Hello,

We fit out training workshops and need a standing workbench for hand work, with drawers on one side and a cupboard on the other. We expect to take 1,000 a year. A steel-furniture maker will build them. It will make no press dies or moulds for this job, and one fitter with hand tools does the final assembly.

Each bench stands in a bay 1,350 mm wide and 700 mm deep with everything shut. We need at least 1,000 x 500 mm of work surface, between 750 and 950 mm high. It must not nick edge tools, and we want to be able to resurface it. It carries 250 kg spread out, with no more than 2 mm of sag. Planing pushes along it with up to 400 N. Leave at least 150 mm of open space under the top for tools in use.

The drawers take three of our tool trays, 360 x 440 x 90 mm and up to 30 kg each. Every tray must lift straight out without touching another. The cupboard needs a shelf for 30 kg that can be set at different heights and can't be pulled out by accident. Its front should open to at least 120 degrees.

We can't bolt benches down, and trainees will try to open every drawer at once. An otherwise empty bench must not go over when they do.

One key secures all the drawers and another the cupboard. A drawer left open when the key is turned must still lock when it is pushed shut. A locked drawer should resist a 300 N pull. Our cylinders fit the usual 19 mm hole with flats 16 mm apart.

The rooms are dry and heated, at 40 to 60 % humidity, with floors up to 10 mm out of level. Benches arrive assembled and are carried in, so please stay under 100 kg.

Regards,
Workshop Equipment Purchasing

# The design

**What the bay and the trays fix**

The bay allows 1,350 x 700 mm. A top of 1200 x 600 mm leaves 75 mm at each end and room in front for handles. At 840 mm it suits standing work.

The trays set the cabinet. Three drawers at a pitch of 128 mm, a sill and a lock rail above them make a cabinet 455 mm high. It stands on rails at 165 mm, so its roof is at 620 mm and leaves 180 mm open under the top. The top could stand straight on the cabinets and save the legs, but that would close the open space.

**A beech top that can move**

Solid wood is kind to edge tools and can be planed again; a laminate can't. I choose a glued panel of finger-jointed beech staves, oiled.

Between its support rails the top spans 1040 mm. With 250 kg spread over its length (2.04 N/mm), E = 11,000 MPa and I = 600 x 40³/12 = 3.2 million mm⁴, it sags 5wL⁴/384EI = 0.9 mm. A 30 mm top would sag 0.9 x (40/30)³ = 2.1 mm, over the limit.

Beech moves about 0.3 % across the grain for each point of moisture. A top fitted at about 50 % humidity stays within two points in these rooms. At the outer screws, 200 mm from the middle, that makes 200 x 0.006 = 1.2 mm. Tight holes would strain the screws or split the panel. Each 6 mm screw therefore passes through an 11 mm hole under a thick washer. After coating it floats 2.4 mm each way, which leaves 1.2 mm for the scatter of a welded frame. Screw and washer go in through a 20 mm hole in the underside of the rail.

**Legs that carry, cabinets that brace**

The legs are 40 x 40 x 2 mm tube in S235, the rails 30 x 30 x 2 mm. Half the top load, 1,226 N, spread on a 510 mm upper rail gives 78 N·m. At the middle screw hole the section modulus is down to about 930 mm³, so the stress is 84 MPa.

For planing, I first ignore the cabinets. Each leg then takes 100 N at 635 mm above the lower rails: 63.5 N·m on 3,540 mm³ is 18 MPa. At each leg the long rail takes 100 N x 800 mm = 80 N·m on 1,870 mm³, or 43 MPa. Welding the cabinets to the lower rails, and to the front legs through 4 mm lugs, stiffens this further. A bolted frame would work loose under planing and gains nothing, as the bench travels assembled.

**Trays that lift straight out**

Inside, a drawer measures 429.5 x 520 mm. Its folded rims leave an opening of 411.5 x 492 mm, enough for the tray. Pushed to the front of the drawer, the tray's rear edge lies 456 mm behind the cabinet's face. Slides with three-quarter travel, 375 mm, would leave it 81 mm inside. Full-extension slides with 500 mm of travel bring it 44 mm out, past the 22 mm grips of the drawers above.

At the rear of that opening, the tray would stay 8 mm inside the cabinet. An angle spot welded to the drawer's bottom, 40 mm in front of the rear rim, therefore stops it. That leaves 492 - 40 - 440 = 12 mm of play and brings the tray's edge at least 44 - 12 = 32 mm out. The key stays in while the drawers are unlocked and stands 28.5 mm out, so the slides' travel may fall short by 3.5 mm at most.

The slides are bought, 45 x 500 mm and rated at 45 kg. They accept 12.7 to 13.5 mm a side. Slots in the floor place the uprights 458 mm apart, so a 431.5 mm drawer leaves 13.25 mm, or 13.1 mm once both are coated.

**Staying upright**

An empty bench of about 91 kg has 892 N x 0.275 m = 245 N·m to hold it down about its front feet. One 30 kg tray, at the front of its fully open drawer, takes 294 N x 0.28 m = 83 N·m, and the drawer's own 5 kg takes another 25 N·m. Three of them take 324 N·m, and the bench goes over. The slides are therefore bought with an interlock that frees one drawer at a time.

That still leaves a hard pull at a second drawer. With one loaded drawer out, 245 - 108 = 137 N·m remains, but the 300 N that a locked drawer must resist, pulled at the top grip 0.55 m up, takes 165 N·m. As the bench can't be anchored, a steel bar of 50 x 50 x 1000 mm, 19.6 kg, lies in two hangers under the rear long rail. It adds 192 N x 0.54 m = 104 N·m, which makes 349 N·m in all. The bar can't replace the interlock, as three loaded drawers would leave only 25 N·m. It is fitted after the bench is carried in, because together they weigh 111 kg.

**One key for three drawers**

A lock on each drawer would need three turns. Instead the cylinder sits in the rail above the drawers and turns a rod that runs to the back. An eccentric there, with a throw of 5 mm, lowers a bar by 10 mm in half a turn. The bar sinks by its own weight, and three hooks drop into slots in the drawers' tails.

Teeth fixed to the bar would fail the open-drawer case: a drawer pushed shut would lift the whole bar and free the others for a moment. So each hook pivots by itself and has a ramp. Its pivot lies just below the drawer's bottom sheet, so a pull draws it further in.

**The cupboard**

The door hangs on weld-on hinges whose axis stands 6 mm in front of its face, so it swings clear to 186 degrees, where bumpers on the leg stop it. The header above leaves 3 mm, so a shut door can't be lifted off its 22 mm pins. The lock's cam reaches 8 mm past the upright's face into a slot.

The shelf lies on four clips in slots at 30 mm pitch, seven heights in all. A tab on each clip stands in a notch in the shelf's lip and stops it sliding.

**Thin sheet, folded and welded**

With no press dies, the cabinets are DC01 sheet, laser-cut, folded on a press brake and spot welded. Shells, backs and drawers are 1 mm; floors, uprights, headers, tray stops and door are 1.5 mm. The 1 mm pieces weigh about 30 kg together. Making them 1.5 mm would add 15 kg and break the mass limit.

This asks for one bend radius per thickness, reliefs where bends meet, and flanges wide enough for the spot-weld tongs. The uprights have many like slots, so they are turret punched. Their pattern is symmetrical, and one piece serves all eight places. Tube is sawn square and MIG welded in a jig, with vent holes in the lower rails. Grips are sawn from an aluminium extrusion.

Slides, cylinders, hinges, levelling feet, tube inserts, rivets, screws and bumpers are bought.

**Putting it together**

1. Weld two end frames, join them with the long rails and weld the ballast's hangers to the rear one.
2. Weld each cabinet, the drawer cabinet with the lock's guide already on its back, set both on the rails, and weld them and the lugs.
3. Powder coat the whole body, then press in the inserts and screw in the feet.
4. Screw the top on from below.
5. Fit hooks to bar and bar to guide, then cylinder, rod and pin, while the cabinet is still empty.
6. Rivet in the slides and push in the drawers.
7. Add bumpers, clips and shelf, and hang the door.
8. Once the bench is carried in, slide the ballast under it and lift it into its hangers. The bench mustn't be used before that.

**Check against the brief**

- Bay: met, 1200 x 615 mm over the grips with everything shut. The fully open door reaches about 330 mm past the end of the top, so a bench in the next bay may stop it just short of 180 degrees.
- Surface and height: met, 1200 x 600 mm at 840 mm, or 855 mm with the feet out. Beech spares edge tools and can be planed again.
- 250 kg and 2 mm: met by calculation while the top is new, with 0.9 mm in the top and about 0.4 mm in the rails under it. Under a lasting load beech creeps by about 60 %, which makes 0.9 x 1.6 + 0.4 = 1.8 mm. With 2 mm planed off it would be 2.1 mm, so a thicker top has to be worked out.
- Planing at 400 N: met for strength, at 43 of S235's 235 MPa; sway is to be tested. So is sliding, as an empty bench with its ballast needs a friction of 400/1,084 = 0.37 under its feet to stay put. Hard nylon bases can't be relied on for that, so the feet are bought with rubber soles.
- Open space: met, 180 mm. The 1 mm roofs have no load rating and suit light tools only, until a load test sets one.
- Trays: met for size, for the slides' rating and for lift-out, as the stop brings the tray's edge at least 32 mm out. The sag of the 1 mm drawer bottoms under 30 kg is to be tested.
- Shelf: heights and retention met; its sag at 30 kg is to be tested.
- Cupboard front: met, 186 degrees. Only the lock's cam holds it shut, so an unlocked door can drift; it needs a catch, which isn't in the model yet.
- Tipping: met by calculation for one pull only, with the ballast in. One loaded drawer out and a 300 N pull at the top grip take 108 + 165 = 273 of the 349 N·m. A second 300 N at the middle grip, 0.42 m up, adds 126 N·m, and the bench goes over. With that drawer out, about 440 N at the top grip alone still tips it, and so does about 460 N of leaning on the open drawer's front. A heavier bar has to be worked out for these forces, and a tipping test with each of them has to confirm its mass. The slides' maker must also state what pull the interlock holds.
- Locks: one key for the drawers and one for the cupboard, in the given cut-out, met for size. The drawers' cylinder must make half a turn and end in a fork for the rod; I have to ask the buyer whether theirs does. Locking after closing is to be tested, because play may let a hook's nose droop by an estimated 2.5 mm. The 300 N pull is also to be tested through bar, rivets and guide.
- Floor: met, 15 mm of adjustment.
- Tooling and assembly: no press dies or moulds, met; the grip's section needs an extrusion die, which the extruder makes. After coating, the fitter screws, rivets and presses parts in by hand.
- Mass: met, about 91 kg as carried in (top 21, frame 15, cabinets 55). The ballast, about 20 kg, is carried by itself. Together they pass 100 kg, so this split needs the buyer's consent, which is still open.
- Dry rooms: met. Powder doesn't reach the 2 mm seam between the cabinets or the closed tubes, so the bench must stay in such rooms.

I can't release the bench until the thicker top, the heavier bar and the door's catch are worked out, the buyer and the slides' maker have answered, and it has passed every test named above, tipping with the ballast included.

design.py (build123d, millimetres) builds the pieces and their assembly, and ends with product, the parts list, where each made piece names the folder of its shop programs. Part 1 of 2:

FILE: design.py
"""Workbench: a beech top on a welded tube frame, with a drawer module and a cupboard module. The working side is +y."""
from math import cos, radians, sqrt, tan

from build123d import *


# Top
TOP_L, TOP_W, TOP_T, HEIGHT, CHAMFER = 1200, 600, 40, 840, 3
SCREW_YS = (-200, 0, 200)  # top screws along each upper rail
SCREW_D, SCREW_L, SCREW_HEAD, WASHER_D, WASHER_T = 6, 35, 12, 17, 3  # DIN 7996 screw on a thick DIN 7349 washer
PILOT_D, PILOT_DEPTH = 4.2, 32
SCREW_HOLE, ACCESS_D = 11, 20  # each screw floats 2.4 every way, for the welded frame's scatter and the beech's movement

# Frame
FRAME_L, FRAME_W = 1090, 590
LEG, RAIL, TUBE_R = 40, 30, 3
WALL, VENT_D = 2, 4
RAIL_TOP = 165  # of the lower rails
FOOT_D, FOOT_H, FOOT_RIM, FOOT_CONE, FOOT_NECK, INSERT_RIM = 48, 20, 3, 14, 20, 5
FOOT_M, FOOT_PITCH, FOOT_STUD, INSERT_DEEP, RIBS = 10, 1.5, 40, 25, 4  # M10
LUG_H, LUG_ZS = 15, (290, 585)
LEG_FOOT, LEG_TOP = FOOT_H + INSERT_RIM, HEIGHT - TOP_T
LEG_X, LEG_Y = (FRAME_L - LEG) / 2, (FRAME_W - LEG) / 2
LONG_RAIL_L, SIDE_RAIL_L = FRAME_L - 2 * LEG, FRAME_W - 2 * LEG
RAIL_X, RAIL_Y = (LONG_RAIL_L + RAIL) / 2, (FRAME_W - RAIL) / 2

# Housings; places in a housing count from the middle of its lower rear edge
BOX_W, BOX_D, BOX_H, SEAM = 500, 585, 455, 2
RELIEF, RELIEF_AT = 3, 19.5  # bend reliefs in the back, from its top and bottom
THIN, THICK, PLATE = 1, 1.5, 2  # sheet; bends have an inside radius of one thickness, but for the clip's bow
COAT = 0.2  # what the powder takes from a hole
FLANGE, FLOOR_H, HEADER_H = 15, 18, 49
UPRIGHT_DEEP, UPRIGHT_W = 20, 70
TAB_W, TAB_AT, TAB_PLAY = 16, 22, 0.2  # an upright's tab, from its face; a slot in the floor places it
SLOT_H, SLOT_W, SLOT_PITCH, SLOTS, SLOT_AT = 12, 19, 30, 7, 40  # for shelf clips, from the upright's face
LUG_T = (LONG_RAIL_L - SEAM) / 2 - BOX_W
LUG_L = (BOX_D - SIDE_RAIL_L) / 2  # on to the housing's front edge, where the upright's face and the header back it
INNER_W, ROOF_Z = BOX_W - 2 * THIN, BOX_H - THIN
OPEN_W, OPEN_H = INNER_W - 2 * UPRIGHT_DEEP, ROOF_Z - HEADER_H - FLOOR_H
UPRIGHT_L = ROOF_Z - THICK - FLOOR_H  # between its tabs
MID_Z = FLOOR_H + UPRIGHT_L / 2

# Ball slides 45 x 500 with hold-in detent and anti-tilt interlock
SLIDE_L, SLIDE_T, SLIDE_BALL, SLIDE_HOLE, SLIDE_SLOT = 500, 1.2, 3.5, 4.5, 9
SLIDE_DEEP = 13.25  # a 12.7 slide takes up 12.7 to 13.5; once upright and drawer are coated
SLIDE_H, MIDDLE_H, INNER_H, BALL_Z = 45, 37.4, 29.8, 7.6
CABINET_HOLES, DRAWER_HOLES = (37, 453), (35, 465)  # from the front end
BLOCK_L, BLOCK_T, TONGUE_W, TONGUE_IN = 25, 11, 8, 15  # the interlock's cam housings, and the drawer rail's tongue that works the cam
LINK_W, LINK_T, LINK_IN, LINK_LIFT, LINK_PLAY = 10, 3, 12, 5, 0.4  # the links between the housings, in closed sockets
RIVET_D, RIVET_HOLE = 4, 4.3  # ISO 15979 blind rivets; powder closes the holes to 4.1

# Drawers
DRAWERS, GAP, FRONT_DEEP = 3, 3, 18
DRAWER_L, DRAWER_H, DRAWER_RISE, LIP = 522, 112, 10, 10  # the body stands DRAWER_RISE over its front's lower edge
TAIL, CATCH_RIM, CATCH_L, CATCH_W = 25, 6, 17, 10  # the bottom runs on behind the rear end, with a slot for the hook
TRAY_STOP_L, TRAY_STOP_H, TRAY_STOP_AT = 300, 20, 40  # the last from the rear end's rim: keeps the tray far enough forward to lift out
GRIP_L, GRIP_H, GRIP_OUT, GRIP_LIP, GRIP_T = 280, 40, 22, 14, 2
GRIP_PITCH, GRIP_HOLE, GRIP_Z = 240, 15, 35  # rivets, set from outside below the lip: apart, from the strip's edge, over the front's middle
PITCH = (OPEN_H - GAP) / DRAWERS
FRONT_W, FRONT_H, DRAWER_W = OPEN_W - 2 * GAP, PITCH - GAP, OPEN_W - 2 * SLIDE_DEEP
FRONT_Z = FLOOR_H + GAP + FRONT_H / 2  # of the lowest drawer, as are the next three
DRAWER_Z, SLIDE_Z = FLOOR_H + GAP + DRAWER_RISE, MID_Z - PITCH
END_Z = DRAWER_Z + DRAWER_H / 2
DRAWER_BACK, SLIDE_Y = BOX_D - THIN - DRAWER_L, BOX_D - FRONT_DEEP - 1
CATCH_Y = DRAWER_BACK - TAIL + CATCH_RIM
RIVET_AT = BOX_D - SLIDE_Y + CABINET_HOLES[0]
TAB_YS = BOX_D - TAB_AT, SLIDE_Y - CABINET_HOLES[1] - RIVET_AT + TAB_AT  # of the front and the rear uprights

# Cylinder locks for the standard cut-out, 19 with flats of 16; both are drawn open
LOCK_D, LOCK_FLAT, LOCK_L, LOCK_HEAD, LOCK_RIM, LOCK_PLAY = 19, 16, 20, 23, 2.5, 0.2
PLUG_D, NUT_AF, NUT_T, KEY_W, KEY_L = 13, 22, 3, 7.5, 16
CAM_L, CAM_W, CAM_T, CAM_LAP, SQUARE = 35, 16, 2, 8, 7
CAM_SLOT_L, CAM_SLOT_W, CAM_PLAY = 54, 4.5, 1.2  # the cam enters CAM_PLAY behind the slot's front edge
DRIVER_D, DRIVER_L, FORK_L, FORK_W = 14, 16, 12, 2.6  # the plug ends in a fork that is open at both sides
PIN_D, PIN_HOLE, PIN_AT = 3, 3.2, 6  # ISO 8752 pin through fork and rod, from the rod's end
DOOR_TURN, DRAWER_TURN = 90, 180
CAM_AT = LOCK_L + LOCK_PLAY
CAM_SLOT_AT = CAM_AT - CAM_PLAY + CAM_SLOT_W / 2

# Central lock: the eccentric lifts the bar, whose weight lowers the hooks into the drawers' slots; each hook gives way by itself
GUIDE_W, GUIDE_DEEP = 66, 15
ROD_D, ROD_TAIL, ROD_FLAT, FLAT_T, FLAT_W = 6, 6, 16, 2.4, 11.8
ECCENTRIC_D, ECCENTRIC_T, ECCENTRIC_AT, THROW = 30, 3, 8, 5  # ECCENTRIC_AT counts from the guide's face
BAR_W, BAR_FLANGE, BAR_RIM, LEDGE, PLAY = 48, 18, 8, 16, 0.25
HOOK_AT, HOOK_SINK = 11, 2  # the pivot: from the guide's face, and under the tail's top, so that a pull draws the hook in
HOOK_R, HOOK_H, HOOK_TIP, HOOK_LAP, HOOK_PLAY, HOOK_RAMP, HOOK_SWING = 7.5, 10, 1, 6, 2.5, 42, 25  # the last two in degrees
BUSH_D, BUSH_HEAD, BUSH_RIM, BUSH_X, BUSH_Z = 8, 16, 1.5, 12, 56  # the lowest bush
BAR_SLOT_W, BAR_SLOT_L, ROD_SLOT_W = 9, 21, 7.5
LOCK_Z, GUIDE_Y = ROOF_Z - HEADER_H / 2, THIN + GUIDE_DEEP
BAR_Y, LIFT, BUSH_L = GUIDE_Y + PLAY, 2 * THROW, PLATE + 2 * PLAY
HOOK_X, HOOK_Y, HOOK_Z = BAR_W / 2 + PLATE + PLAY, GUIDE_Y + HOOK_AT, DRAWER_Z + THIN - HOOK_SINK + LIFT  # the lowest pivot, lifted
ROD_L = BOX_D - CAM_AT - DRIVER_L + FORK_L - PLAY - GUIDE_Y + ROD_TAIL

# Door and shelf
HINGE_L, HINGE_D, HINGE_WING, HINGE_PIN, HINGE_LIFT, RING_T = 60, 12, 9, 7, 22, 1  # weld-on teardrop hinge 12 x 60
HINGE_PITCH, DOOR_SWING, LEG_BUMPER_AT = 280, 186, 10  # degrees until the door meets the bumpers, which lie outside the leg's middle
STIFFENER_L, STIFFENER_W, STIFFENER_DEEP, STIFFENER_AT = 350, 86, 15, 179  # lies under lock and grip
DOOR_GRIP = 150  # the grip's rivets from the door's middle
STOP_L, STOP_T, STOP_H, BUMPER_D, BUMPER_H, BUMPER_AT = 20, 3, 16, 10, 3, 13  # angle 20 x 20 x 3
SHELF_L, SHELF_H, SHELF_GAP, SHELF_LIP = 550, 25, 6, 20
CLIP_W, CLIP_R, CLIP_NOSE, CLIP_DROP = 18, 1.25, 8, 14
CLIP_OUT, CLIP_TAB, NOTCH_W, NOTCH_DEEP = 21, 9, 20, 11  # the ledge ends in a tab, which stands in a notch in the shelf's lip
DOOR_H, DOOR_Z = OPEN_H - 2 * GAP, FLOOR_H + OPEN_H / 2
DOOR_LOCK = OPEN_W / 2 - CAM_L + CAM_LAP
CLIP_YS = [y + TAB_AT - SLOT_AT for y in TAB_YS]  # the cupboard's uprights all face forward, so that the rear clips stand near the back
SHELF_Y = SHELF_GAP + SHELF_L / 2

# Ballast: a square bar in two hangers on the rear long rail
BALLAST, BALLAST_L = 50, 1000
HANGER_W, HANGER_LAP, HANGER_LIP, HANGER_PLAY, HANGER_AT = 80, 25, 10, 3, 350
HANGER_H = BALLAST + HANGER_LIP + HANGER_PLAY + PLATE  # below the rail, with room to lift the bar over the lip

UP = (Align.CENTER, Align.CENTER, Align.MIN)
DOWN = (Align.CENTER, Align.CENTER, Align.MAX)


def folded(points, t):
    """Section of a sheet of thickness t, folded along its middle line."""
    with BuildSketch() as section:
        with BuildLine():
            FilletPolyline(points, radius=1.5 * t)
        trace(line_width=t)
    return section.sketch


def channel(width, depth, t, lip=0):
    """Section of a U on y = 0, by its outside sizes; a lip turns in, or out if negative."""
    x = (width - t) / 2
    half = [(x, t / 2), (x, depth - t / 2), (width / 2 - lip, depth - t / 2)] if lip else [(x, t / 2), (x, depth)]
    return folded([(-u, v) for u, v in reversed(half)] + half, t)


def tray(width, length, depth, lip=0, t=THIN):
    """Pan of folded sheet on z = 0, with lips on the two walls that run along y."""
    with BuildPart() as pan:
        with BuildSketch(Plane.XZ):
            add(channel(width, depth, t, lip))
        extrude(amount=length / 2 - 2 * t, both=True)
        with BuildSketch(Plane.YZ):
            add(channel(length, depth, t))
        extrude(amount=width / 2 - 2 * t, both=True)
    return pan.part


def tube(side, length):
    """Square tube along x."""
    with BuildPart() as stock:
        with BuildSketch(Plane.YZ):
            RectangleRounded(side, side, TUBE_R)
            RectangleRounded(side - 2 * WALL, side - 2 * WALL, TUBE_R - WALL, mode=Mode.SUBTRACT)
        extrude(amount=length / 2, both=True)
    return stock.part


def lock_hole(extra=0):
    """Standard cam lock cut-out: once coated, 19.2 with flats 16.2 apart."""
    with BuildSketch() as hole:
        Circle((LOCK_D + LOCK_PLAY + COAT + extra) / 2)
        Rectangle(LOCK_HEAD, LOCK_FLAT + LOCK_PLAY + COAT + extra, mode=Mode.INTERSECT)
    return hole.sketch


def make_worktop():
    with BuildPart() as top:  # joined boards: a glued panel of finger-jointed staves 40 wide, dressed as one; its flush glue lines are not drawn
        Box(TOP_L, TOP_W, TOP_T, align=UP)
        chamfer(top.edges().group_by(Axis.Z)[-1], CHAMFER)
        with Locations([(0, y) for y in SCREW_YS]), GridLocations(2 * RAIL_X, 0, 2, 1):
            Cylinder(PILOT_D / 2, PILOT_DEPTH, align=UP, mode=Mode.SUBTRACT)
    return top.part


def make_leg():
    return tube(LEG, LEG_TOP - LEG_FOOT)


def lower_rail(length):
    with BuildPart() as rail:
        add(tube(RAIL, length))
        Cylinder(VENT_D / 2, RAIL, align=DOWN, mode=Mode.SUBTRACT)  # vents the welded hollow
    return rail.part


def make_long_rail():
    return lower_rail(LONG_RAIL_L)


def make_side_rail():
    return lower_rail(SIDE_RAIL_L)


def make_upper_rail():
    with BuildPart() as rail:
        add(tube(RAIL, SIDE_RAIL_L))
        with Locations([(y, 0) for y in SCREW_YS]):
            Hole(SCREW_HOLE / 2)
            Cylinder(ACCESS_D / 2, RAIL, align=DOWN, mode=Mode.SUBTRACT)  # lets screw and washer into the tube
    return rail.part


def make_lug():
    with BuildPart() as lug:
        Box(LUG_T, LUG_L, LUG_H)
    return lug.part


def make_hanger():
    m, lip = PLATE / 2, BALLAST + 2 * HANGER_PLAY + PLATE / 2
    with BuildPart() as hanger:  # the rail's rear face stands on y = 0, its underside on z = 0
        with BuildSketch(Plane.YZ):
            add(folded([(-m, HANGER_LAP), (-m, m - HANGER_H), (lip, m - HANGER_H), (lip, PLATE + HANGER_LIP - HANGER_H)], PLATE))
        extrude(amount=HANGER_W / 2, both=True)
    return hanger.part


def make_ballast():
    with BuildPart() as ballast:
        Box(BALLAST_L, BALLAST, BALLAST, align=UP)
    return ballast.part


def make_shell():
    with BuildPart() as shell:  # roof on z = 0, sides up
        with BuildSketch(Plane.XZ):
            add(channel(BOX_W, BOX_H, THIN))
        extrude(amount=BOX_D - 2 * THIN)
    return shell.part


def make_back():
    half = INNER_W / 2 - THIN
    with BuildPart() as back:
        with BuildSketch(Plane.YZ):
            add(folded([(THIN / 2, 0), (THIN / 2, ROOF_Z - THIN / 2), (FLANGE, ROOF_Z - THIN / 2)], THIN))
        extrude(amount=half, both=True)
        with BuildSketch(Plane.XZ):
            with Locations((0, BOX_H / 2)):
                with GridLocations(2 * half, BOX_H - 2 * RELIEF_AT, 2, 2):
                    SlotOverall(2 * RELIEF, RELIEF)
                with GridLocations(2 * half, 0, 2, 1):
                    Rectangle(2 * THIN, BOX_H - 2 * RELIEF_AT)
        extrude(amount=-THIN, mode=Mode.SUBTRACT)
        with BuildSketch(Plane.XY.offset(BOX_H / 2)):  # side flanges, between the reliefs
            add(channel(INNER_W, FLANGE, THIN))
        extrude(amount=(BOX_H - RELIEF) / 2 - RELIEF_AT, both=True)
    return back.part


def make_floor():
    with BuildPart() as floor:
        add(tray(INNER_W, BOX_D - THIN, FLOOR_H, t=THICK))
        with BuildSketch():  # these slots space the uprights, and so set the slides' room
            with Locations([(0, y - (BOX_D + THIN) / 2) for y in TAB_YS]), GridLocations(OPEN_W + THICK, 0, 2, 1):
                Rectangle(THICK + TAB_PLAY, TAB_W + TAB_PLAY)
        extrude(amount=THICK, mode=Mode.SUBTRACT)
    return floor.part


def make_upright():
    m = THICK / 2
    with BuildPart() as upright:  # the same from either end, so that it serves all four corners
        with BuildSketch():
            add(folded([(UPRIGHT_DEEP, -m), (m, -m), (m, m - UPRIGHT_W), (UPRIGHT_DEEP - m, m - UPRIGHT_W), (UPRIGHT_DEEP - m, -UPRIGHT_W - FLANGE)], THICK))
        extrude(amount=UPRIGHT_L / 2, both=True)
        with Locations((m, -TAB_AT)):  # one tab stands in the floor, the other under the roof
            Box(THICK, TAB_W, UPRIGHT_L + 2 * THICK)
        with BuildSketch(Plane.YZ):
            with Locations((-RIVET_AT, 0)), GridLocations(0, PITCH, 1, DRAWERS):
                Circle(RIVET_HOLE / 2)
            with Locations((-SLOT_AT, 0)), GridLocations(0, SLOT_PITCH, 1, SLOTS):
                Rectangle(SLOT_W, SLOT_H)
            with Locations((-CAM_SLOT_AT, 0)):  # takes the door lock's cam
                Rectangle(CAM_SLOT_W, CAM_SLOT_L)
        extrude(amount=THICK, mode=Mode.SUBTRACT)
    return upright.part


def make_header():
    with BuildPart() as header:
        with BuildSketch(Plane.YZ):
            add(channel(HEADER_H, FLANGE, THICK))
        extrude(amount=OPEN_W / 2, both=True)
    return header.part


def make_lock_header():
    with BuildPart() as header:
        add(make_header())
        extrude(lock_hole(), THICK, mode=Mode.SUBTRACT)
    return header.part


def make_drawer():
    with BuildPart() as drawer:  # bottom and sides; the rear end stands on y = 0
        with BuildSketch(Plane.XZ.offset(TAIL)):
            add(channel(DRAWER_W, DRAWER_H, THIN, LIP))
        extrude(amount=-TAIL - DRAWER_L)
        with BuildSketch(Plane.YZ):
            with Locations([(SLIDE_Y - at - DRAWER_BACK, SLIDE_Z - DRAWER_Z) for at in DRAWER_HOLES]):
                Circle(RIVET_HOLE / 2)
        extrude(amount=DRAWER_W, both=True, mode=Mode.SUBTRACT)
        with BuildSketch():  # the hook bears on this slot's rear edge, in the plane of the sheet
            with Locations((HOOK_X, CATCH_Y + CATCH_L / 2 - DRAWER_BACK)):
                RectangleRounded(CATCH_W, CATCH_L, THIN)
        extrude(amount=THIN, mode=Mode.SUBTRACT)
    return drawer.part


def make_drawer_end():
    with BuildPart() as end:  # serves at both ends; the holes are used at the front only
        add(tray(DRAWER_W - 2 * THIN, DRAWER_H - 2 * THIN, FLANGE))
        with Locations((0, FRONT_Z + GRIP_Z - END_Z)), GridLocations(GRIP_PITCH, 0, 2, 1):
            Hole(RIVET_HOLE / 2)
    return end.part


def make_tray_stop():
    m = THICK / 2
    with BuildPart() as stop:  # its face stands on y = 0, with the foot behind
        with BuildSketch(Plane.YZ):
            add(folded([(-m, TRAY_STOP_H), (-m, m), (-FLANGE, m)], THICK))
        extrude(amount=TRAY_STOP_L / 2, both=True)
    return stop.part


def make_drawer_front():
    with BuildPart() as front:
        add(tray(FRONT_W, FRONT_H, FRONT_DEEP))
        with Locations((0, GRIP_Z)), GridLocations(GRIP_PITCH, 0, 2, 1):
            Hole(RIVET_HOLE / 2)
    return front.part


def make_grip():
    m, top = GRIP_T / 2, GRIP_H - GRIP_HOLE
    with BuildPart() as grip:
        with BuildSketch(Plane.YZ):
            add(folded([(-GRIP_HOLE, m), (top - m, m), (top - m, GRIP_OUT - m), (top - GRIP_LIP, GRIP_OUT - m)], GRIP_T))
        extrude(amount=GRIP_L / 2, both=True)
        with GridLocations(GRIP_PITCH, 0, 2, 1):
            Cylinder(RIVET_HOLE / 2, GRIP_T, align=UP, mode=Mode.SUBTRACT)
    return grip.part


def make_guide():
    with BuildPart() as guide:  # face on y = 0, rod at the origin
        with BuildSketch(Plane.XY.offset(FLOOR_H - LOCK_Z)):
            add(channel(GUIDE_W, GUIDE_DEEP, PLATE, -FLANGE), rotation=180)
        extrude(amount=UPRIGHT_L - THIN)
        with BuildSketch(Plane.XZ):
            Circle((ROD_D + COAT) / 2 + PLAY)
            with Locations((BUSH_X, BUSH_Z + PITCH - LOCK_Z)), GridLocations(0, PITCH, 1, DRAWERS):
                Circle(RIVET_HOLE / 2)
        extrude(amount=PLATE, mode=Mode.SUBTRACT)
    return guide.part


def make_locking_bar():
    m, x, ledge = PLATE / 2, BAR_W / 2, THROW + ECCENTRIC_D / 2
    slot_z, top = BUSH_Z + THROW - LOCK_Z, ledge - PLATE
    with BuildPart() as bar:  # lifted, with the rod at the origin
        with BuildSketch(Plane.XY.offset(top)):
            add(folded([(-x, m), (x, m), (x, BAR_FLANGE)], PLATE))
        extrude(amount=HOOK_Z - BAR_RIM - LOCK_Z - top)
        with BuildSketch(Plane.YZ):  # the hooks' pivots
            with Locations((HOOK_Y - BAR_Y, HOOK_Z + PITCH - LOCK_Z)), GridLocations(0, PITCH, 1, DRAWERS):
                Circle((RIVET_HOLE - COAT) / 2)
        extrude(amount=BAR_W, mode=Mode.SUBTRACT)
        with BuildSketch(Plane.YZ.offset(-x)):  # the ledge that lies on the eccentric
            add(folded([(m, 0), (m, ledge + m), (LEDGE, ledge + m)], PLATE))
        extrude(amount=BAR_W - 1.5 * PLATE)
        with BuildSketch(Plane.XZ):
            with Locations((0, THROW)):
                SlotCenterToCenter(LIFT, ROD_SLOT_W, rotation=90)
            with Locations((BUSH_X, slot_z + PITCH)), GridLocations(0, PITCH, 1, DRAWERS):
                SlotOverall(BAR_SLOT_L, BAR_SLOT_W, rotation=90)
        extrude(amount=-PLATE, mode=Mode.SUBTRACT)
    return bar.part


def make_hook():
    throat, tip, neck = CATCH_Y + HOOK_PLAY - HOOK_Y, HOOK_SINK - HOOK_LAP, HOOK_SINK + HOOK_PLAY
    nose, top = DRAWER_BACK - HOOK_PLAY - HOOK_Y, neck + HOOK_H
    ramp = tip + (nose - throat - HOOK_TIP) * tan(radians(HOOK_RAMP))
    back = top * tan(radians(HOOK_SWING)) - HOOK_AT / cos(radians(HOOK_SWING))
    with BuildPart() as hook:  # pivot at the origin, x forward; the heel rests on the guide, and the upper corner meets it at the end of the swing
        with BuildSketch() as outline:
            Polygon((-HOOK_AT, -HOOK_R), (HOOK_R, -HOOK_R), (HOOK_R, neck), (throat, neck), (throat, tip), (throat + HOOK_TIP, tip),
                    (nose, ramp), (nose, top), (back, top), (-HOOK_AT, -HOOK_R / 2), align=None)
            fillet(outline.vertices().group_by(Axis.Y)[0].sort_by(Axis.X)[-1], HOOK_R)
            fillet(outline.vertices().filter_by_position(Axis.Y, neck - PLAY, neck + PLAY), PLATE / 2)
            Circle(BUSH_D / 2 + PLAY, mode=Mode.SUBTRACT)
        extrude(amount=PLATE / 2, both=True)
    return hook.part

def make_bush():
    with BuildPart() as bush:
        Cylinder(BUSH_D / 2, BUSH_L, align=UP)
        with Locations((0, 0, BUSH_L)):
            Cylinder(BUSH_HEAD / 2, BUSH_RIM, align=UP)
        Hole(RIVET_HOLE / 2)
    return bush.part


def make_lock_rod():
    with BuildPart() as rod:
        Cylinder(ROD_D / 2, ROD_L - ROD_FLAT - 1.2 * ROD_D, align=UP)
        with BuildSketch(Plane.XY.offset(ROD_L - ROD_FLAT - 1.2 * ROD_D)):
            Circle(ROD_D / 2)
        with BuildSketch(Plane.XY.offset(ROD_L - ROD_FLAT)) as flat:
            SlotOverall(FLAT_W, FLAT_T)
        loft()
        extrude(flat.sketch, ROD_FLAT)
        with Locations(Location((0, 0, ROD_L - PIN_AT), (90, 0, 0))):
            Hole(PIN_HOLE / 2)
    return rod.part


def make_eccentric():
    with BuildPart() as eccentric:
        with BuildSketch():
            with Locations((0, THROW)):
                Circle(ECCENTRIC_D / 2)
            Circle((ROD_D + PLAY) / 2, mode=Mode.SUBTRACT)
        extrude(amount=ECCENTRIC_T)
    return eccentric.part


def door_holes(extra=0):
    """For lock and grip; x is down, y points to the lock."""
    with BuildSketch() as holes:
        with Locations((DOOR_Z - MID_Z, DOOR_LOCK)):
            add(lock_hole(extra), rotation=90)
        with Locations((0, DOOR_GRIP)), GridLocations(GRIP_PITCH, 0, 2, 1):
            Circle((RIVET_HOLE + extra) / 2)
    return holes.sketch


def make_door():
    with BuildPart() as door:
        add(tray(DOOR_H, FRONT_W, FRONT_DEEP, LIP, THICK))
        extrude(door_holes(), THICK, mode=Mode.SUBTRACT)
    return door.part


def make_stiffener():
    with BuildPart() as stiffener:
        with BuildSketch(Plane.YZ), Locations((STIFFENER_AT, 0)):
            add(channel(STIFFENER_W, STIFFENER_DEEP, THIN))
        extrude(amount=STIFFENER_L / 2, both=True)
        extrude(door_holes(extra=2 * PLAY), THIN, mode=Mode.SUBTRACT)
    return stiffener.part


def make_door_stop():
    with BuildPart() as stop:
        with BuildSketch():
            Rectangle(STOP_L, STOP_T, align=Align.MIN)
            Rectangle(STOP_T, STOP_L, align=Align.MIN)
        extrude(amount=STOP_H / 2, both=True)
    return stop.part

def make_shelf():
    width = OPEN_W - 2 * SHELF_GAP
    with BuildPart() as shelf:
        add(tray(width, SHELF_L, SHELF_H, SHELF_LIP))
        with Locations([(0, y - SHELF_Y, SHELF_H) for y in CLIP_YS]):  # notches in both lips: the shelf must be lifted off the clips' tabs before it slides
            Box(width - 2 * (SHELF_LIP - NOTCH_DEEP), NOTCH_W, THIN, align=DOWN, mode=Mode.SUBTRACT)
    return shelf.part


def make_shelf_clip():
    m, bow = PLATE / 2, CLIP_R + PLATE / 2
    seated = -sqrt(CLIP_R ** 2 - (THICK / 2) ** 2)
    with BuildPart() as clip:  # hangs astride the slot's lower edge, which lies at the origin
        with BuildSketch():
            with BuildLine():
                FilletPolyline((CLIP_OUT - m, CLIP_TAB - CLIP_DROP), (CLIP_OUT - m, -CLIP_DROP - m), (bow, -CLIP_DROP - m), (bow, seated), radius=1.5 * PLATE)
                RadiusArc((bow, seated), (-bow, seated), -bow)
                Line((-bow, seated), (-bow, -CLIP_NOSE))
            trace(line_width=PLATE)
        extrude(amount=CLIP_W / 2, both=True)
    return clip.part


# Bought parts

def make_insert():
    bore = LEG - 2 * WALL
    with BuildPart() as insert:  # its steel nut as a threaded hole
        with BuildSketch():
            RectangleRounded(LEG, LEG, TUBE_R)
        extrude(amount=-INSERT_RIM)
        with BuildSketch():
            RectangleRounded(bore - 3, bore - 3, TUBE_R - WALL)
        extrude(amount=INSERT_DEEP)
        with BuildSketch(*[Plane.XY.offset(k * INSERT_DEEP / (RIBS + 1)) for k in range(1, RIBS + 1)]):  # 1 wider until pressed in
            RectangleRounded(bore, bore, TUBE_R - WALL)
        extrude(amount=1.5)
        Hole(FOOT_M / 2)
    return insert.part


def make_foot():
    with BuildPart() as foot:  # stud, base and rubber sole as one solid
        with BuildSketch(Plane.XZ) as profile:
            Polygon((0, 0), (FOOT_D / 2, 0), (FOOT_D / 2, FOOT_RIM), (FOOT_NECK / 2, FOOT_CONE), (FOOT_NECK / 2, FOOT_H), (0, FOOT_H), align=None)
            fillet(profile.vertices().group_by(Axis.X)[-1], FOOT_RIM / 3)
        revolve(axis=Axis.Z)
        Cylinder(FOOT_M / 2, FOOT_H + FOOT_STUD, align=UP)
    return foot.part


def make_top_screw():
    with BuildPart() as screw:
        Cylinder(SCREW_HEAD / 2, 0.6 * SCREW_D, align=UP)
        fillet(screw.edges().sort_by(Axis.Z)[-1], SCREW_D / 2)
        Cylinder(SCREW_D / 2, SCREW_L - SCREW_D, align=DOWN)
        with Locations((0, 0, SCREW_D - SCREW_L)):
            Cone(0.5, SCREW_D / 2, SCREW_D, align=DOWN)
        with Locations((0, 0, 1)):  # cross recess
            Box(SCREW_D, 1.2, SCREW_D, align=UP, mode=Mode.SUBTRACT)
            Box(1.2, SCREW_D, SCREW_D, align=UP, mode=Mode.SUBTRACT)
    return screw.part


def make_washer():
    with BuildPart() as washer:
        Cylinder(WASHER_D / 2, WASHER_T, align=UP)
        Hole(SCREW_D / 2 + 0.2)
    return washer.part


def make_rivet(stack):
    with BuildPart() as rivet:  # as set, head on z = 0; body and mandrel as one solid
        with BuildSketch(Plane.XZ):
            Polygon((0, 1.7), (0, -stack - 5), (2.2, -stack - 5), (2.9, -stack - 1.6), (2.9, -stack), (RIVET_D / 2, -stack),
                    (RIVET_D / 2, 0), (4.2, 0), (4.2, 0.6), (2, 1.7), align=None)
        revolve(axis=Axis.Z)
    return rivet.part


def make_bumper():
    with BuildPart() as bumper:
        Cone(0.42 * BUMPER_D, BUMPER_D / 2, BUMPER_H, align=DOWN)
    return bumper.part


def slide_rail(height, web, lip, turned, back, front):
    """One rail of the slide; its edges turn in over the balls."""
    with BuildPart() as rail:
        with BuildSketch(Plane.YZ.offset(back)):
            with Locations((0, (web + lip) / 2)):
                Rectangle(height, abs(lip - web))
                Rectangle(height - 2 * SLIDE_T, abs(lip - web) - 2 * SLIDE_T, mode=Mode.SUBTRACT)
            with Locations((0, lip)):
                Rectangle(height - 2 * SLIDE_T - 2 * turned, 3 * SLIDE_T, mode=Mode.SUBTRACT)
        extrude(amount=front - back)
    return rail.part


def ball_rows(outer, inner, at, length, play=0):
    """The two rows of balls between two rails, drawn as bars."""
    with BuildPart() as rows:
        with BuildSketch(Plane.YZ.offset(at)):
            with Locations((0, BALL_Z)), GridLocations((outer + inner) / 2 - SLIDE_T, 0, 2, 1):
                Circle(SLIDE_BALL / 2 + play)
        extrude(amount=length / 2, both=True)
    return rows.part


def make_cabinet_rail():
    with BuildPart() as rail:
        add(slide_rail(SLIDE_H, 0, SLIDE_DEEP - 1.8, 1.5, -SLIDE_L, 0))
        add(ball_rows(SLIDE_H, MIDDLE_H, -SLIDE_L / 2, SLIDE_L, 0.05), mode=Mode.SUBTRACT)
        with Locations((SLIDE_T / 2 - SLIDE_L, 0)):
            Box(SLIDE_T, SLIDE_H / 3, BALL_Z, align=UP)  # the stop at the back
        with BuildSketch():
            with Locations((-CABINET_HOLES[0], 0)):
                Circle(SLIDE_HOLE / 2)
            with Locations((-CABINET_HOLES[1], 0)):  # takes up the scatter of the uprights
                SlotOverall(SLIDE_SLOT, SLIDE_HOLE)
        extrude(amount=SLIDE_T, mode=Mode.SUBTRACT)
    return rail.part


def make_middle_rail():
    with BuildPart() as rail:
        add(slide_rail(MIDDLE_H, 3.4, SLIDE_DEEP - 1.4, 1.5, 3 - SLIDE_L, -1))
        with Locations([(-at, 0, SLIDE_DEEP) for at in CABINET_HOLES]):
            Hole(5)  # lets the rivets through
        add(ball_rows(SLIDE_H, MIDDLE_H, -0.74 * SLIDE_L, 0.44 * SLIDE_L))
        add(ball_rows(MIDDLE_H, INNER_H, -0.26 * SLIDE_L, 0.44 * SLIDE_L))
    return rail.part


def make_drawer_rail():
    with BuildPart() as rail:
        add(slide_rail(INNER_H, SLIDE_DEEP, 5.2, 0, 3 - SLIDE_L, 0))
        add(ball_rows(MIDDLE_H, INNER_H, -SLIDE_L / 2, SLIDE_L, 0.05), mode=Mode.SUBTRACT)
        with Locations([(-at, 0, SLIDE_DEEP) for at in DRAWER_HOLES]):
            Hole(SLIDE_HOLE / 2)
    return rail.part


def make_interlock_tongue():
    with BuildPart() as tongue:  # clips into the drawer rail's rear end, and reaches into the cam's fork
        with Locations((-SLIDE_L - TONGUE_IN, 0, BLOCK_T - SLIDE_T)):
            Box(TONGUE_IN + BLOCK_L, TONGUE_W, SLIDE_T, align=(Align.MIN, Align.CENTER, Align.MAX))
        with Locations((3 - SLIDE_L, 0, SLIDE_DEEP - SLIDE_T)):
            Box(BLOCK_L - 3, INNER_H - 2 * SLIDE_T, SLIDE_DEEP - BLOCK_T, align=(Align.MIN, Align.CENTER, Align.MAX))
    return tongue.part


def make_interlock_cam():
    """The leaving tongue turns the cam, which lifts the links above it and holds down those below: both block the other cams."""
    with BuildPart() as block:  # on the slide's rear end; the cam inside is not drawn
        with Locations((-SLIDE_L - BLOCK_L / 2, 0)):
            Box(BLOCK_L, SLIDE_H, BLOCK_T, align=UP)
            for y, deep in ((-SLIDE_H / 2, LINK_IN), (SLIDE_H / 2, LINK_IN + LINK_LIFT)):  # y is down: the lower socket leaves room for the lift
                with Locations((0, y, BLOCK_T / 2)):
                    Box(LINK_W + LINK_PLAY, 2 * deep, LINK_T + LINK_PLAY, mode=Mode.SUBTRACT)
        with Locations((-SLIDE_L, 0, BLOCK_T)):
            Box(2 * (TONGUE_IN + LINK_PLAY), TONGUE_W + 2 * LINK_PLAY, 2 * SLIDE_T + LINK_PLAY, align=DOWN, mode=Mode.SUBTRACT)
    return block.part


def make_interlock_link():
    with BuildPart() as link:
        Box(LINK_W, PITCH - SLIDE_H + 2 * LINK_IN, LINK_T)
    return link.part


def make_lock_barrel():
    with BuildPart() as barrel:
        Cylinder(LOCK_D / 2, LOCK_L, align=DOWN)
        Box(LOCK_D, LOCK_FLAT, LOCK_L, align=DOWN, mode=Mode.INTERSECT)
        Cylinder(LOCK_HEAD / 2, LOCK_RIM, align=UP)
        chamfer(barrel.edges().group_by(Axis.Z)[-1], 1)
        Hole(PLUG_D / 2 + 0.05)
    return barrel.part


def lock_plug():
    with BuildPart() as plug:
        with Locations((0, 0, LOCK_RIM)):
            Cylinder(PLUG_D / 2, LOCK_RIM + CAM_AT, align=DOWN)
            Box(2.3, KEY_W + 0.3, KEY_L + 0.5, align=DOWN, mode=Mode.SUBTRACT)  # keyway
    return plug.part


def make_door_plug():
    with BuildPart() as plug:
        add(lock_plug())
        with Locations((0, 0, -CAM_AT)):
            Box(SQUARE, SQUARE, CAM_T, align=DOWN)
    return plug.part


def make_cam():
    with BuildPart() as cam:
        with BuildSketch() as blade:
            Circle(CAM_W / 2)
            Rectangle(CAM_L, CAM_W, align=(Align.MIN, Align.CENTER))
            fillet(blade.vertices().group_by(Axis.X)[-1], 3)
            Rectangle(SQUARE, SQUARE, mode=Mode.SUBTRACT)
        extrude(amount=-CAM_T)
        with BuildSketch(Plane.XY.offset(-CAM_T)):  # its screw's head
            RegularPolygon(0.7 * SQUARE, 6, major_radius=False)
        extrude(amount=-3.5)
    return cam.part


def make_drawer_plug():
    with BuildPart() as plug:
        add(lock_plug())
        with Locations((0, 0, -CAM_AT - DRIVER_L)):
            Cylinder(DRIVER_D / 2, DRIVER_L, align=UP)
            Box(DRIVER_D, FORK_W, FORK_L, align=UP, mode=Mode.SUBTRACT)  # the rod's flat end swings in from the side
            with Locations(Location((0, 0, FORK_L - PLAY - PIN_AT), (90, 0, 0))):
                Hole(PIN_D / 2)
    return plug.part


def make_rod_pin():
    with BuildPart() as pin:  # without its slit
        Cylinder(PIN_D / 2, DRIVER_D)
        Hole(0.3 * PIN_D)
    return pin.part


def make_lock_nut():
    with BuildPart() as nut:
        with BuildSketch():
            RegularPolygon(NUT_AF / 2, 6, major_radius=False)
            Circle(LOCK_D / 2, mode=Mode.SUBTRACT)
        extrude(amount=-NUT_T)
    return nut.part


def make_key():
    with BuildPart() as key:
        with BuildSketch(Plane.YZ):
            with Locations((0, LOCK_RIM - KEY_L)):
                Rectangle(KEY_W, KEY_L + 8, align=(Align.CENTER, Align.MIN))
            with Locations((0, LOCK_RIM + 14)):
                Ellipse(11, 12)
            with Locations((0, LOCK_RIM + 20.5)):
                Circle(2.5, mode=Mode.SUBTRACT)
        extrude(amount=1, both=True)
    return key.part


def hinge_leaf(side):
    """Half a barrel about y, with the wing that it is welded on by: side is -1 for the frame's, with the pin, and 1 for the door's."""
    r = HINGE_D / 2
    with BuildPart() as half:
        with BuildSketch(Plane.XZ.offset(-side * RING_T / 2)):
            Circle(r)
            Polygon((0, -r), (-side * HINGE_WING, -r), (-side * HINGE_WING, THICK - r), (-side * r, 0), align=None)
        extrude(amount=-side * (HINGE_L - RING_T) / 2)
        with BuildSketch(Plane.XZ.offset(RING_T / 2)):
            Circle(HINGE_PIN / 2 + (0.1 if side > 0 else 0))
        extrude(amount=-HINGE_LIFT - RING_T - (side > 0), mode=Mode.SUBTRACT if side > 0 else Mode.ADD)
        if side < 0:
            chamfer(half.edges().sort_by(Axis.Y)[-1], 1)
    return half.part


def make_hinge_ring():
    with BuildPart() as ring:
        with BuildSketch(Plane.XZ):
            Circle(HINGE_D / 2)
            Circle(HINGE_PIN / 2 + 0.1, mode=Mode.SUBTRACT)
        extrude(amount=RING_T / 2 - 0.02, both=True)
    return ring.part


def make_frame_leaf():
    return hinge_leaf(-1)


def make_door_leaf():
    return hinge_leaf(1)


def seat(origin, normal=(0, 1, 0), x=(-1, 0, 0)):
    """A place on a face; as given, it looks out of the working side with y up."""
    return Plane(origin, x, normal).location


if __name__ == "__main__":
    sides, levels = (-1, 1), [k * PITCH for k in range(DRAWERS)]
    corners = [(x * LEG_X, y * LEG_Y) for x in sides for y in sides]
    screws = [Location((x * RAIL_X, y, LEG_TOP - WALL), (180, 0, 0)) for x in sides for y in SCREW_YS]
    cupboard, chest = boxes = [Pos(x * (BOX_W + SEAM) / 2, -BOX_D / 2, RAIL_TOP) for x in sides]
    uprights = [box * Plane((x * OPEN_W / 2, y + way * TAB_AT, MID_Z), (x, 0, 0), (0, 0, x * way)).location  # way: where its face looks
                for box, ways in ((cupboard, (1, 1)), (chest, (1, -1))) for y, way in zip(TAB_YS, ways) for x in sides]
    header = seat((0, BOX_D, LOCK_Z), (0, -1, 0), (1, 0, 0))
    slides = [chest * seat((x * OPEN_W / 2, SLIDE_Y, SLIDE_Z + z), (-x, 0, 0), (0, 1, 0)) for z in levels for x in sides]
    links = [Pos(Z=PITCH / 2) * place * Pos(-SLIDE_L - BLOCK_L / 2, 0, BLOCK_T / 2) for place in slides[1:-1:2]]
    hooks = [chest * seat((HOOK_X, HOOK_Y, HOOK_Z + z), (1, 0, 0), (0, 1, 0)) for z in levels]
    bushes = [*[chest * seat((BUSH_X, GUIDE_Y, BUSH_Z + z)) for z in levels], *[place * Pos(Z=-BUSH_L / 2) for place in hooks]]
    door = cupboard * seat((0, BOX_D, DOOR_Z), (0, -1, 0), (0, 0, -1))
    grips = [chest * seat((0, BOX_D, FRONT_Z + GRIP_Z + z)) for z in levels]
    door_grip = cupboard * seat((DOOR_GRIP, BOX_D, DOOR_Z), x=(0, 0, 1))
    grip_rivets = [Pos(x * GRIP_PITCH / 2, 0, GRIP_T) for x in sides]
    ends = [seat((0, DRAWER_BACK, END_Z)), seat((0, BOX_D - THIN, END_Z), (0, -1, 0), (1, 0, 0))]
    hinges = [cupboard * seat(((GAP - OPEN_W) / 2, BOX_D + HINGE_D / 2, DOOR_Z + z * HINGE_PITCH / 2)) for z in sides]
    stops = [cupboard * Location((OPEN_W / 2, BOX_D - FRONT_DEEP - BUMPER_H, DOOR_Z + z * (DOOR_H - LIP - THICK) / 2), (0, 0, 180)) for z in sides]
    bumpers = [*[place * seat((BUMPER_AT, 0, 0)) for place in stops],
               *[seat((-LEG_X - LEG_BUMPER_AT, FRAME_W / 2, place.position.Z), (0, -1, 0)) for place in stops]]
    drawer_lock, door_lock = chest * seat((0, BOX_D, LOCK_Z)), cupboard * seat((DOOR_LOCK, BOX_D, MID_Z), x=(1, 0, 0))
    clip_z = MID_Z - SLOT_H / 2
    clips = [cupboard * seat((x * (OPEN_W + THICK) / 2, y, clip_z), (0, x, 0), (-x, 0, 0)) for y in CLIP_YS for x in sides]

    leg, upright, grip = make_leg(), make_upright(), make_grip()
    cabinet_rail, middle_rail, drawer_rail = make_cabinet_rail(), make_middle_rail(), make_drawer_rail()
    drawer, drawer_end, drawer_front = make_drawer(), make_drawer_end(), make_drawer_front()
    assembly = Compound(children=[
        Pos(Z=LEG_TOP) * make_worktop(),  # Worktop-1
        *[place * make_washer() for place in screws],  # Washer
        *[place * Pos(Z=WASHER_T) * make_top_screw() for place in screws],  # Top screw
        *[Location((x, y, (LEG_FOOT + LEG_TOP) / 2), (0, 90, 0)) * leg for x, y in corners],  # Leg
        *[Pos(0, y * RAIL_Y, RAIL_TOP - RAIL / 2) * make_long_rail() for y in sides],  # Long rail
        *[Location((x * RAIL_X, 0, RAIL_TOP - RAIL / 2), (0, 0, 90)) * make_side_rail() for x in sides],  # Side rail
        *[Location((x * RAIL_X, 0, LEG_TOP - RAIL / 2), (0, 0, 90)) * make_upper_rail() for x in sides],  # Upper rail
        *[Pos(x * (LONG_RAIL_L - LUG_T) / 2, (SIDE_RAIL_L + LUG_L) / 2, z) * make_lug() for x in sides for z in LUG_ZS],  # Lug
        *[Pos(x * HANGER_AT, -FRAME_W / 2, RAIL_TOP - RAIL) * make_hanger() for x in sides],  # Hanger
        Pos(0, (BALLAST - FRAME_W) / 2 + HANGER_PLAY, RAIL_TOP - RAIL - HANGER_H + PLATE) * make_ballast(),  # Ballast-1
        *[Pos(x, y, LEG_FOOT) * make_insert() for x, y in corners],  # Insert
        *[Pos(x, y) * make_foot() for x, y in corners],  # Foot
        *[box * Location((0, BOX_D, BOX_H), (0, 180, 0)) * make_shell() for box in boxes],  # Shell
        *[box * make_back() for box in boxes],  # Back
        *[box * Location((0, (BOX_D + THIN) / 2, FLOOR_H), (0, 180, 0)) * make_floor() for box in boxes],  # Floor
        *[place * upright for place in uprights],  # Upright
        chest * header * make_lock_header(),  # Lock header-1
        cupboard * header * make_header(),  # Header-1
        chest * Pos(0, GUIDE_Y, LOCK_Z) * make_guide(),  # Guide-1
        chest * Pos(0, BAR_Y, LOCK_Z) * make_locking_bar(),  # Locking bar-1
        *[place * make_hook() for place in hooks],  # Hook
        *[place * make_bush() for place in bushes],  # Bush
        *[place * Pos(Z=BUSH_L + BUSH_RIM) * make_rivet(BUSH_L + BUSH_RIM + PLATE) for place in bushes],  # Bush rivet
        chest * seat((0, GUIDE_Y - ROD_TAIL, LOCK_Z)) * make_lock_rod(),  # Lock rod-1
        chest * seat((0, GUIDE_Y + ECCENTRIC_AT, LOCK_Z)) * make_eccentric(),  # Eccentric-1
        drawer_lock * Location((0, 0, FORK_L - PLAY - PIN_AT - DRIVER_L - CAM_AT), (90, 0, 0)) * make_rod_pin(),  # Rod pin-1
        drawer_lock * make_lock_barrel(),  # Drawer lock barrel-1
        drawer_lock * make_drawer_plug(),  # Drawer lock plug-1

        drawer_lock * Pos(Z=-THICK) * make_lock_nut(),  # Drawer lock nut-1
        drawer_lock * make_key(),  # Drawer key-1
        *[place * cabinet_rail for place in slides],  # Cabinet rail
        *[place * middle_rail for place in slides],  # Middle rail
        *[place * drawer_rail for place in slides],  # Drawer rail
        *[place * make_interlock_tongue() for place in slides[1::2]],  # Interlock tongue
        *[place * make_interlock_cam() for place in slides[1::2]],  # Interlock cam
        *[place * make_interlock_link() for place in links],  # Interlock link
        *[place * Pos(-at, 0, SLIDE_T) * make_rivet(SLIDE_T + THICK) for place in slides for at in CABINET_HOLES],  # Cabinet rivet
        *[place * Location((-at, 0, SLIDE_DEEP - SLIDE_T), (180, 0, 0)) * make_rivet(SLIDE_T + THIN) for place in slides for at in DRAWER_HOLES],  # Drawer rivet
        *[chest * Pos(0, DRAWER_BACK, DRAWER_Z + z) * drawer for z in levels],  # Drawer
        *[chest * Pos(0, DRAWER_BACK + FLANGE + TRAY_STOP_AT, DRAWER_Z + THIN + z) * make_tray_stop() for z in levels],  # Tray stop
        *[chest * Pos(Z=z) * place * drawer_end for z in levels for place in ends],  # Drawer end
        *[chest * seat((0, BOX_D, FRONT_Z + z), (0, -1, 0), (1, 0, 0)) * drawer_front for z in levels],  # Drawer front
        *[place * grip for place in (*grips, door_grip)],  # Grip
        *[place * at * make_rivet(2 * THIN + GRIP_T) for place in grips for at in grip_rivets],  # Grip rivet
        *[door_grip * at * make_rivet(THICK + THIN + GRIP_T) for at in grip_rivets],  # Door rivet
        door * make_door(),  # Door-1
        door * Pos(Z=THICK) * make_stiffener(),  # Stiffener-1
        *[place * make_frame_leaf() for place in hinges],  # Frame leaf
        *[place * make_door_leaf() for place in hinges],  # Door leaf
        *[place * make_hinge_ring() for place in hinges],  # Hinge ring
        door_lock * make_lock_barrel(),  # Door lock barrel-1
        door_lock * Rot(Z=DOOR_TURN) * make_door_plug(),  # Door lock plug-1
        door_lock * Location((0, 0, -CAM_AT), (0, 0, DOOR_TURN)) * make_cam(),  # Cam-1
        door_lock * Pos(Z=-THICK - THIN) * make_lock_nut(),  # Door lock nut-1
        door_lock * Rot(Z=DOOR_TURN) * make_key(),  # Door key-1
        *[place * make_door_stop() for place in stops],  # Door stop
        *[place * make_bumper() for place in bumpers],  # Bumper
        *[place * make_shelf_clip() for place in clips],  # Shelf clip
        cupboard * Location((0, SHELF_Y, clip_z - CLIP_DROP + SHELF_H), (0, 180, 0)) * make_shelf(),  # Shelf-1
    ])

    X, Y, Z, NX, NY, NZ = (1, 0, 0), (0, 1, 0), (0, 0, 1), (-1, 0, 0), (0, -1, 0), (0, 0, -1)
    GREY, ANTHRACITE, ZINC = "#cfd0cd paint", "#383e42 paint", "zinc steel"
    S235, DC01 = "mild steel S235", "steel DC01"
    SLIDE = "set of ball slides 45 x 500 for three drawers, full extension, 45 kg, hold-in detent 25 N, anti-tilt interlock with cams and links"
    HINGE = "weld-on teardrop hinge 12 x 60, steel, pin 7, brass ring, 30 kg a pair"
    DOOR_CYLINDER = "cam lock cylinder 19 x 20, quarter turn, screw-on cam 35, 2 keys"  # one key of each pair is drawn
    DRAWER_CYLINDER = "central locking cylinder 19 x 20, half turn, fork for the rod, 2 keys"

    def copies(name, *numbers):
        return [f"{name}-{n}" for n in numbers]

    def batch(name, n, each):
        return copies(name, *range((n - 1) * each + 1, n * each + 1))

    def made(material, finish, *names):
        return {name: {"folder": name.lower().replace(" ", "_"), "material": material, "finish": finish} for name in names}

    def bought(name, material, finish, grams, *threads):
        return {"bought": name, "material": material, "finish": finish, "grams": grams, "threads": list(threads)}

    def thread(male, d, pitch, start, end):
        return {"male": male, "d": d, "pitch": pitch, "from": (0, 0, start), "to": (0, 0, end)}

    def put(names, way=Z, travel=50):
        return {"put": names, "from": way, "travel": travel}

    def pulled(n, out):
        return dict.fromkeys((f"rail {2 * n - 1}", f"rail {2 * n}", f"drawer {n}"), out / 2)

    def lock_pieces(name, unit):
        return {f"{name} lock barrel": bought(unit, "zinc die-cast", "chrome", 21, thread(True, LOCK_D, 1, 0, -LOCK_L)),
                f"{name} lock plug": bought(unit, "zinc die-cast", ZINC, 26),
                f"{name} lock nut": bought(unit, ZINC, ZINC, 3, thread(False, LOCK_D, 1, 0, -NUT_T)),
                f"{name} key": bought(unit, "brass, nickel-plated", "nickel", 7)}

    def housing_steps(n, top):
        return [put([f"Floor-{n}"]), put(batch("Upright", n, 4)), put([top], Y), put([f"Shell-{n}"], Z, BOX_H)]

    def drawer_steps(n):
        return [put([f"Drawer-{n}"]), put([f"Tray stop-{n}"]), put([f"Drawer end-{2 * n - 1}"], NY, 2 * TAIL), put([f"Drawer end-{2 * n}"], Y), put([f"Drawer front-{n}"], Y), put([f"Grip-{n}"], Y),
                put(batch("Grip rivet", n, 2), Y), put([f"Drawer rail-{2 * n - 1}"], NX), put([f"Drawer rail-{2 * n}", f"Interlock tongue-{n}"], X),
                put(batch("Drawer rivet", 2 * n - 1, 2), NX), put(batch("Drawer rivet", 2 * n, 2), X)]

    def slide_steps(n):
        lowered = [(0, 0, LINK_IN + 1), (-40, 0, 0), (0, 0, -LINK_IN - 1), (0, BOX_D, 0)]  # over the link that stands in the housing below
        return [put([f"Cabinet rail-{2 * n - 1}", f"Middle rail-{2 * n - 1}"], Y, BOX_D),
                {"put": [f"Cabinet rail-{2 * n}", f"Middle rail-{2 * n}", f"Interlock cam-{n}"], "path": lowered},
                *[{"put": batch("Cabinet rivet", k, 2), "path": [(x, 0, 0), (0, BOX_D, 0)]} for k, x in ((2 * n - 1, 30), (2 * n, -30))],
                *([{"put": [f"Interlock link-{n}"], "path": lowered}] if n < DRAWERS else [])]

    three, four, six = range(1, 4), range(1, 5), range(1, 7)
    hinge_at, rod_bearing = hinges[0].position, (chest * Pos(0, GUIDE_Y, LOCK_Z)).position
    welds = [  # spot welds where sheets lap; short MIG beads elsewhere
        *[(f"{rail}-{n}", f"Leg-{k}") for rail in ("Side rail", "Upper rail") for n in (1, 2) for k in (2 * n - 1, 2 * n)],
        *[(f"Long rail-{n}", f"Leg-{k}") for n in (1, 2) for k in (n, n + 2)],
        *[(f"Shell-{n}", other) for n in (1, 2) for other in (f"Back-{n}", f"Floor-{n}", *copies("Long rail", 1, 2), *batch("Upright", n, 4))],
        *[(f"Floor-{n}", other) for n in (1, 2) for other in (f"Back-{n}", "Long rail-2", *batch("Upright", n, 4))],
        *[(f"{name}-{n}", "Long rail-1") for name in ("Back", "Hanger") for n in (1, 2)],
        *[(f"Lug-{k}", other) for n in (1, 2) for k in (2 * n - 1, 2 * n) for other in (f"Leg-{2 * n}", f"Shell-{n}")],
        *[("Lock header-1", other) for other in ("Shell-2", "Upright-5", "Upright-6")],
        *[("Header-1", other) for other in ("Shell-1", "Upright-1", "Upright-2")],
        *[pair for n in (1, 2) for pair in ((f"Frame leaf-{n}", "Upright-1"), (f"Door leaf-{n}", "Door-1"), (f"Door stop-{n}", "Upright-2"))],
        *[(f"Drawer-{n}", other) for n in three for other in (f"Tray stop-{n}", *batch("Drawer end", n, 2))],
        *[(f"Drawer front-{n}", f"Drawer end-{2 * n}") for n in three],
        ("Guide-1", "Back-2"), ("Stiffener-1", "Door-1"), ("Eccentric-1", "Lock rod-1")]

    product = {
        "name": "Workbench with drawers and cupboard",
        "yearly": 1000,
        "pieces": {
            **made("beech", "beech", "Worktop"),
            **made(S235, GREY, "Leg", "Long rail", "Side rail", "Upper rail", "Lug", "Door stop", "Hanger", "Ballast"),
            **made(DC01, GREY, "Shell", "Back", "Floor", "Upright", "Header", "Lock header", "Guide"),
            **made(DC01, ANTHRACITE, "Drawer", "Drawer end", "Drawer front", "Tray stop", "Door", "Stiffener"),
            **made(DC01, ZINC, "Locking bar", "Hook", "Shelf clip"),
            **made(S235, ZINC, "Lock rod", "Eccentric"),
            **made("free-cutting steel 11SMnPb30", ZINC, "Bush"),
            **made("galvanised steel DX51D", ZINC, "Shelf"),
            **made("aluminium 6063-T6", "aluminium", "Grip"),
            "Washer": bought("thick washer DIN 7349 6.4 x 17 x 3", "mild steel", ZINC, 4.6),
            "Rod pin": bought("slotted spring pin ISO 8752 3 x 14", "spring steel", "blackened steel", 0.5),
            "Bumper": {"bought": "FOOT 10x3"},
            "Top screw": bought("round-head wood screw DIN 7996 6 x 35", ZINC, ZINC, 8, thread(True, SCREW_D, -2.6, 0, -SCREW_L)),
            "Insert": bought("ribbed tube insert 40 x 40 x 2 with steel nut M10", "PA6", "black plastic", 30, thread(False, FOOT_M, FOOT_PITCH, -INSERT_RIM, INSERT_DEEP)),
            "Foot": bought("levelling foot M10 x 40 with nylon locking patch and rubber sole, base 48, 350 kg", "steel stud in a PA6 base with a rubber sole", "black plastic", 45, thread(True, FOOT_M, FOOT_PITCH, FOOT_H, FOOT_H + FOOT_STUD)),
            **{f"{name} rivet": {**bought(f"steel blind rivet ISO 15979 4 x {length}", "mild steel", ZINC, 1.3), "set": True}
               for name, length in (("Drawer", 6), ("Cabinet", 8), ("Grip", 8), ("Door", 10), ("Bush", 10))},
            "Cabinet rail": bought(SLIDE, ZINC, ZINC, 268),
            "Middle rail": bought(SLIDE, ZINC, ZINC, 254),
            "Drawer rail": bought(SLIDE, ZINC, ZINC, 203),
            "Interlock tongue": bought(SLIDE, "acetal (POM)", "black plastic", 2),
            "Interlock cam": bought(SLIDE, "acetal (POM)", "black plastic", 15),
            "Interlock link": bought(SLIDE, ZINC, ZINC, 23),
            "Hinge ring": bought(HINGE, "brass", "brass", 0.6),
            "Frame leaf": bought(HINGE, S235, GREY, 37),  # both halves are tacked with the door shimmed in its opening; pin and bore are masked for the powder
            "Door leaf": bought(HINGE, S235, ANTHRACITE, 23),
            "Cam": bought(DOOR_CYLINDER, ZINC, ZINC, 10),
            **lock_pieces("Drawer", DRAWER_CYLINDER), **lock_pieces("Door", DOOR_CYLINDER)},
        "bodies": {
            "frame": ["Leg-1"],
            **{f"foot {n}": [f"Foot-{n}"] for n in four},
            **{f"rail {n}": [f"Middle rail-{n}"] for n in six},
            **{f"link {n}": [f"Interlock link-{n}"] for n in (1, 2)},
            **{f"drawer {n}": [f"Drawer-{n}", f"Tray stop-{n}", *batch("Drawer end", n, 2), f"Drawer front-{n}", f"Grip-{n}", *batch("Grip rivet", n, 2),
                               *batch("Drawer rail", n, 2), f"Interlock tongue-{n}", *batch("Drawer rivet", n, 4)] for n in three},
            "lock rod": ["Drawer lock plug-1", "Lock rod-1", "Eccentric-1", "Rod pin-1"],
            "locking bar": ["Locking bar-1", *batch("Bush", 2, 3), *batch("Bush rivet", 2, 3)],
            **{f"hook {n}": [f"Hook-{n}"] for n in three},
            "drawer key": ["Drawer key-1"],
            "door": ["Door-1", "Stiffener-1", "Grip-4", *copies("Door rivet", 1, 2), *copies("Door leaf", 1, 2), "Door lock barrel-1", "Door lock nut-1"],
            "cam": ["Door lock plug-1", "Cam-1"],
            "door key": ["Door key-1"]},
        "joins": [
            *[[a, b, "weld"] for a, b in welds],
            *[[f"Bumper-{n}", base, "glue"] for n, base in enumerate(("Door stop-1", "Door stop-2", "Leg-2", "Leg-2"), 1)],
            ["Rod pin-1", "Drawer lock plug-1", "press"],
            *[[f"Insert-{n}", f"Leg-{n}", "press"] for n in four],
            *[[f"Shelf clip-{n}", f"Upright-{n}", "rests"] for n in four],
            *[["Shelf-1", f"Shelf clip-{n}", "rests"] for n in four],
            *[["Ballast-1", f"Hanger-{n}", "rests"] for n in (1, 2)]],
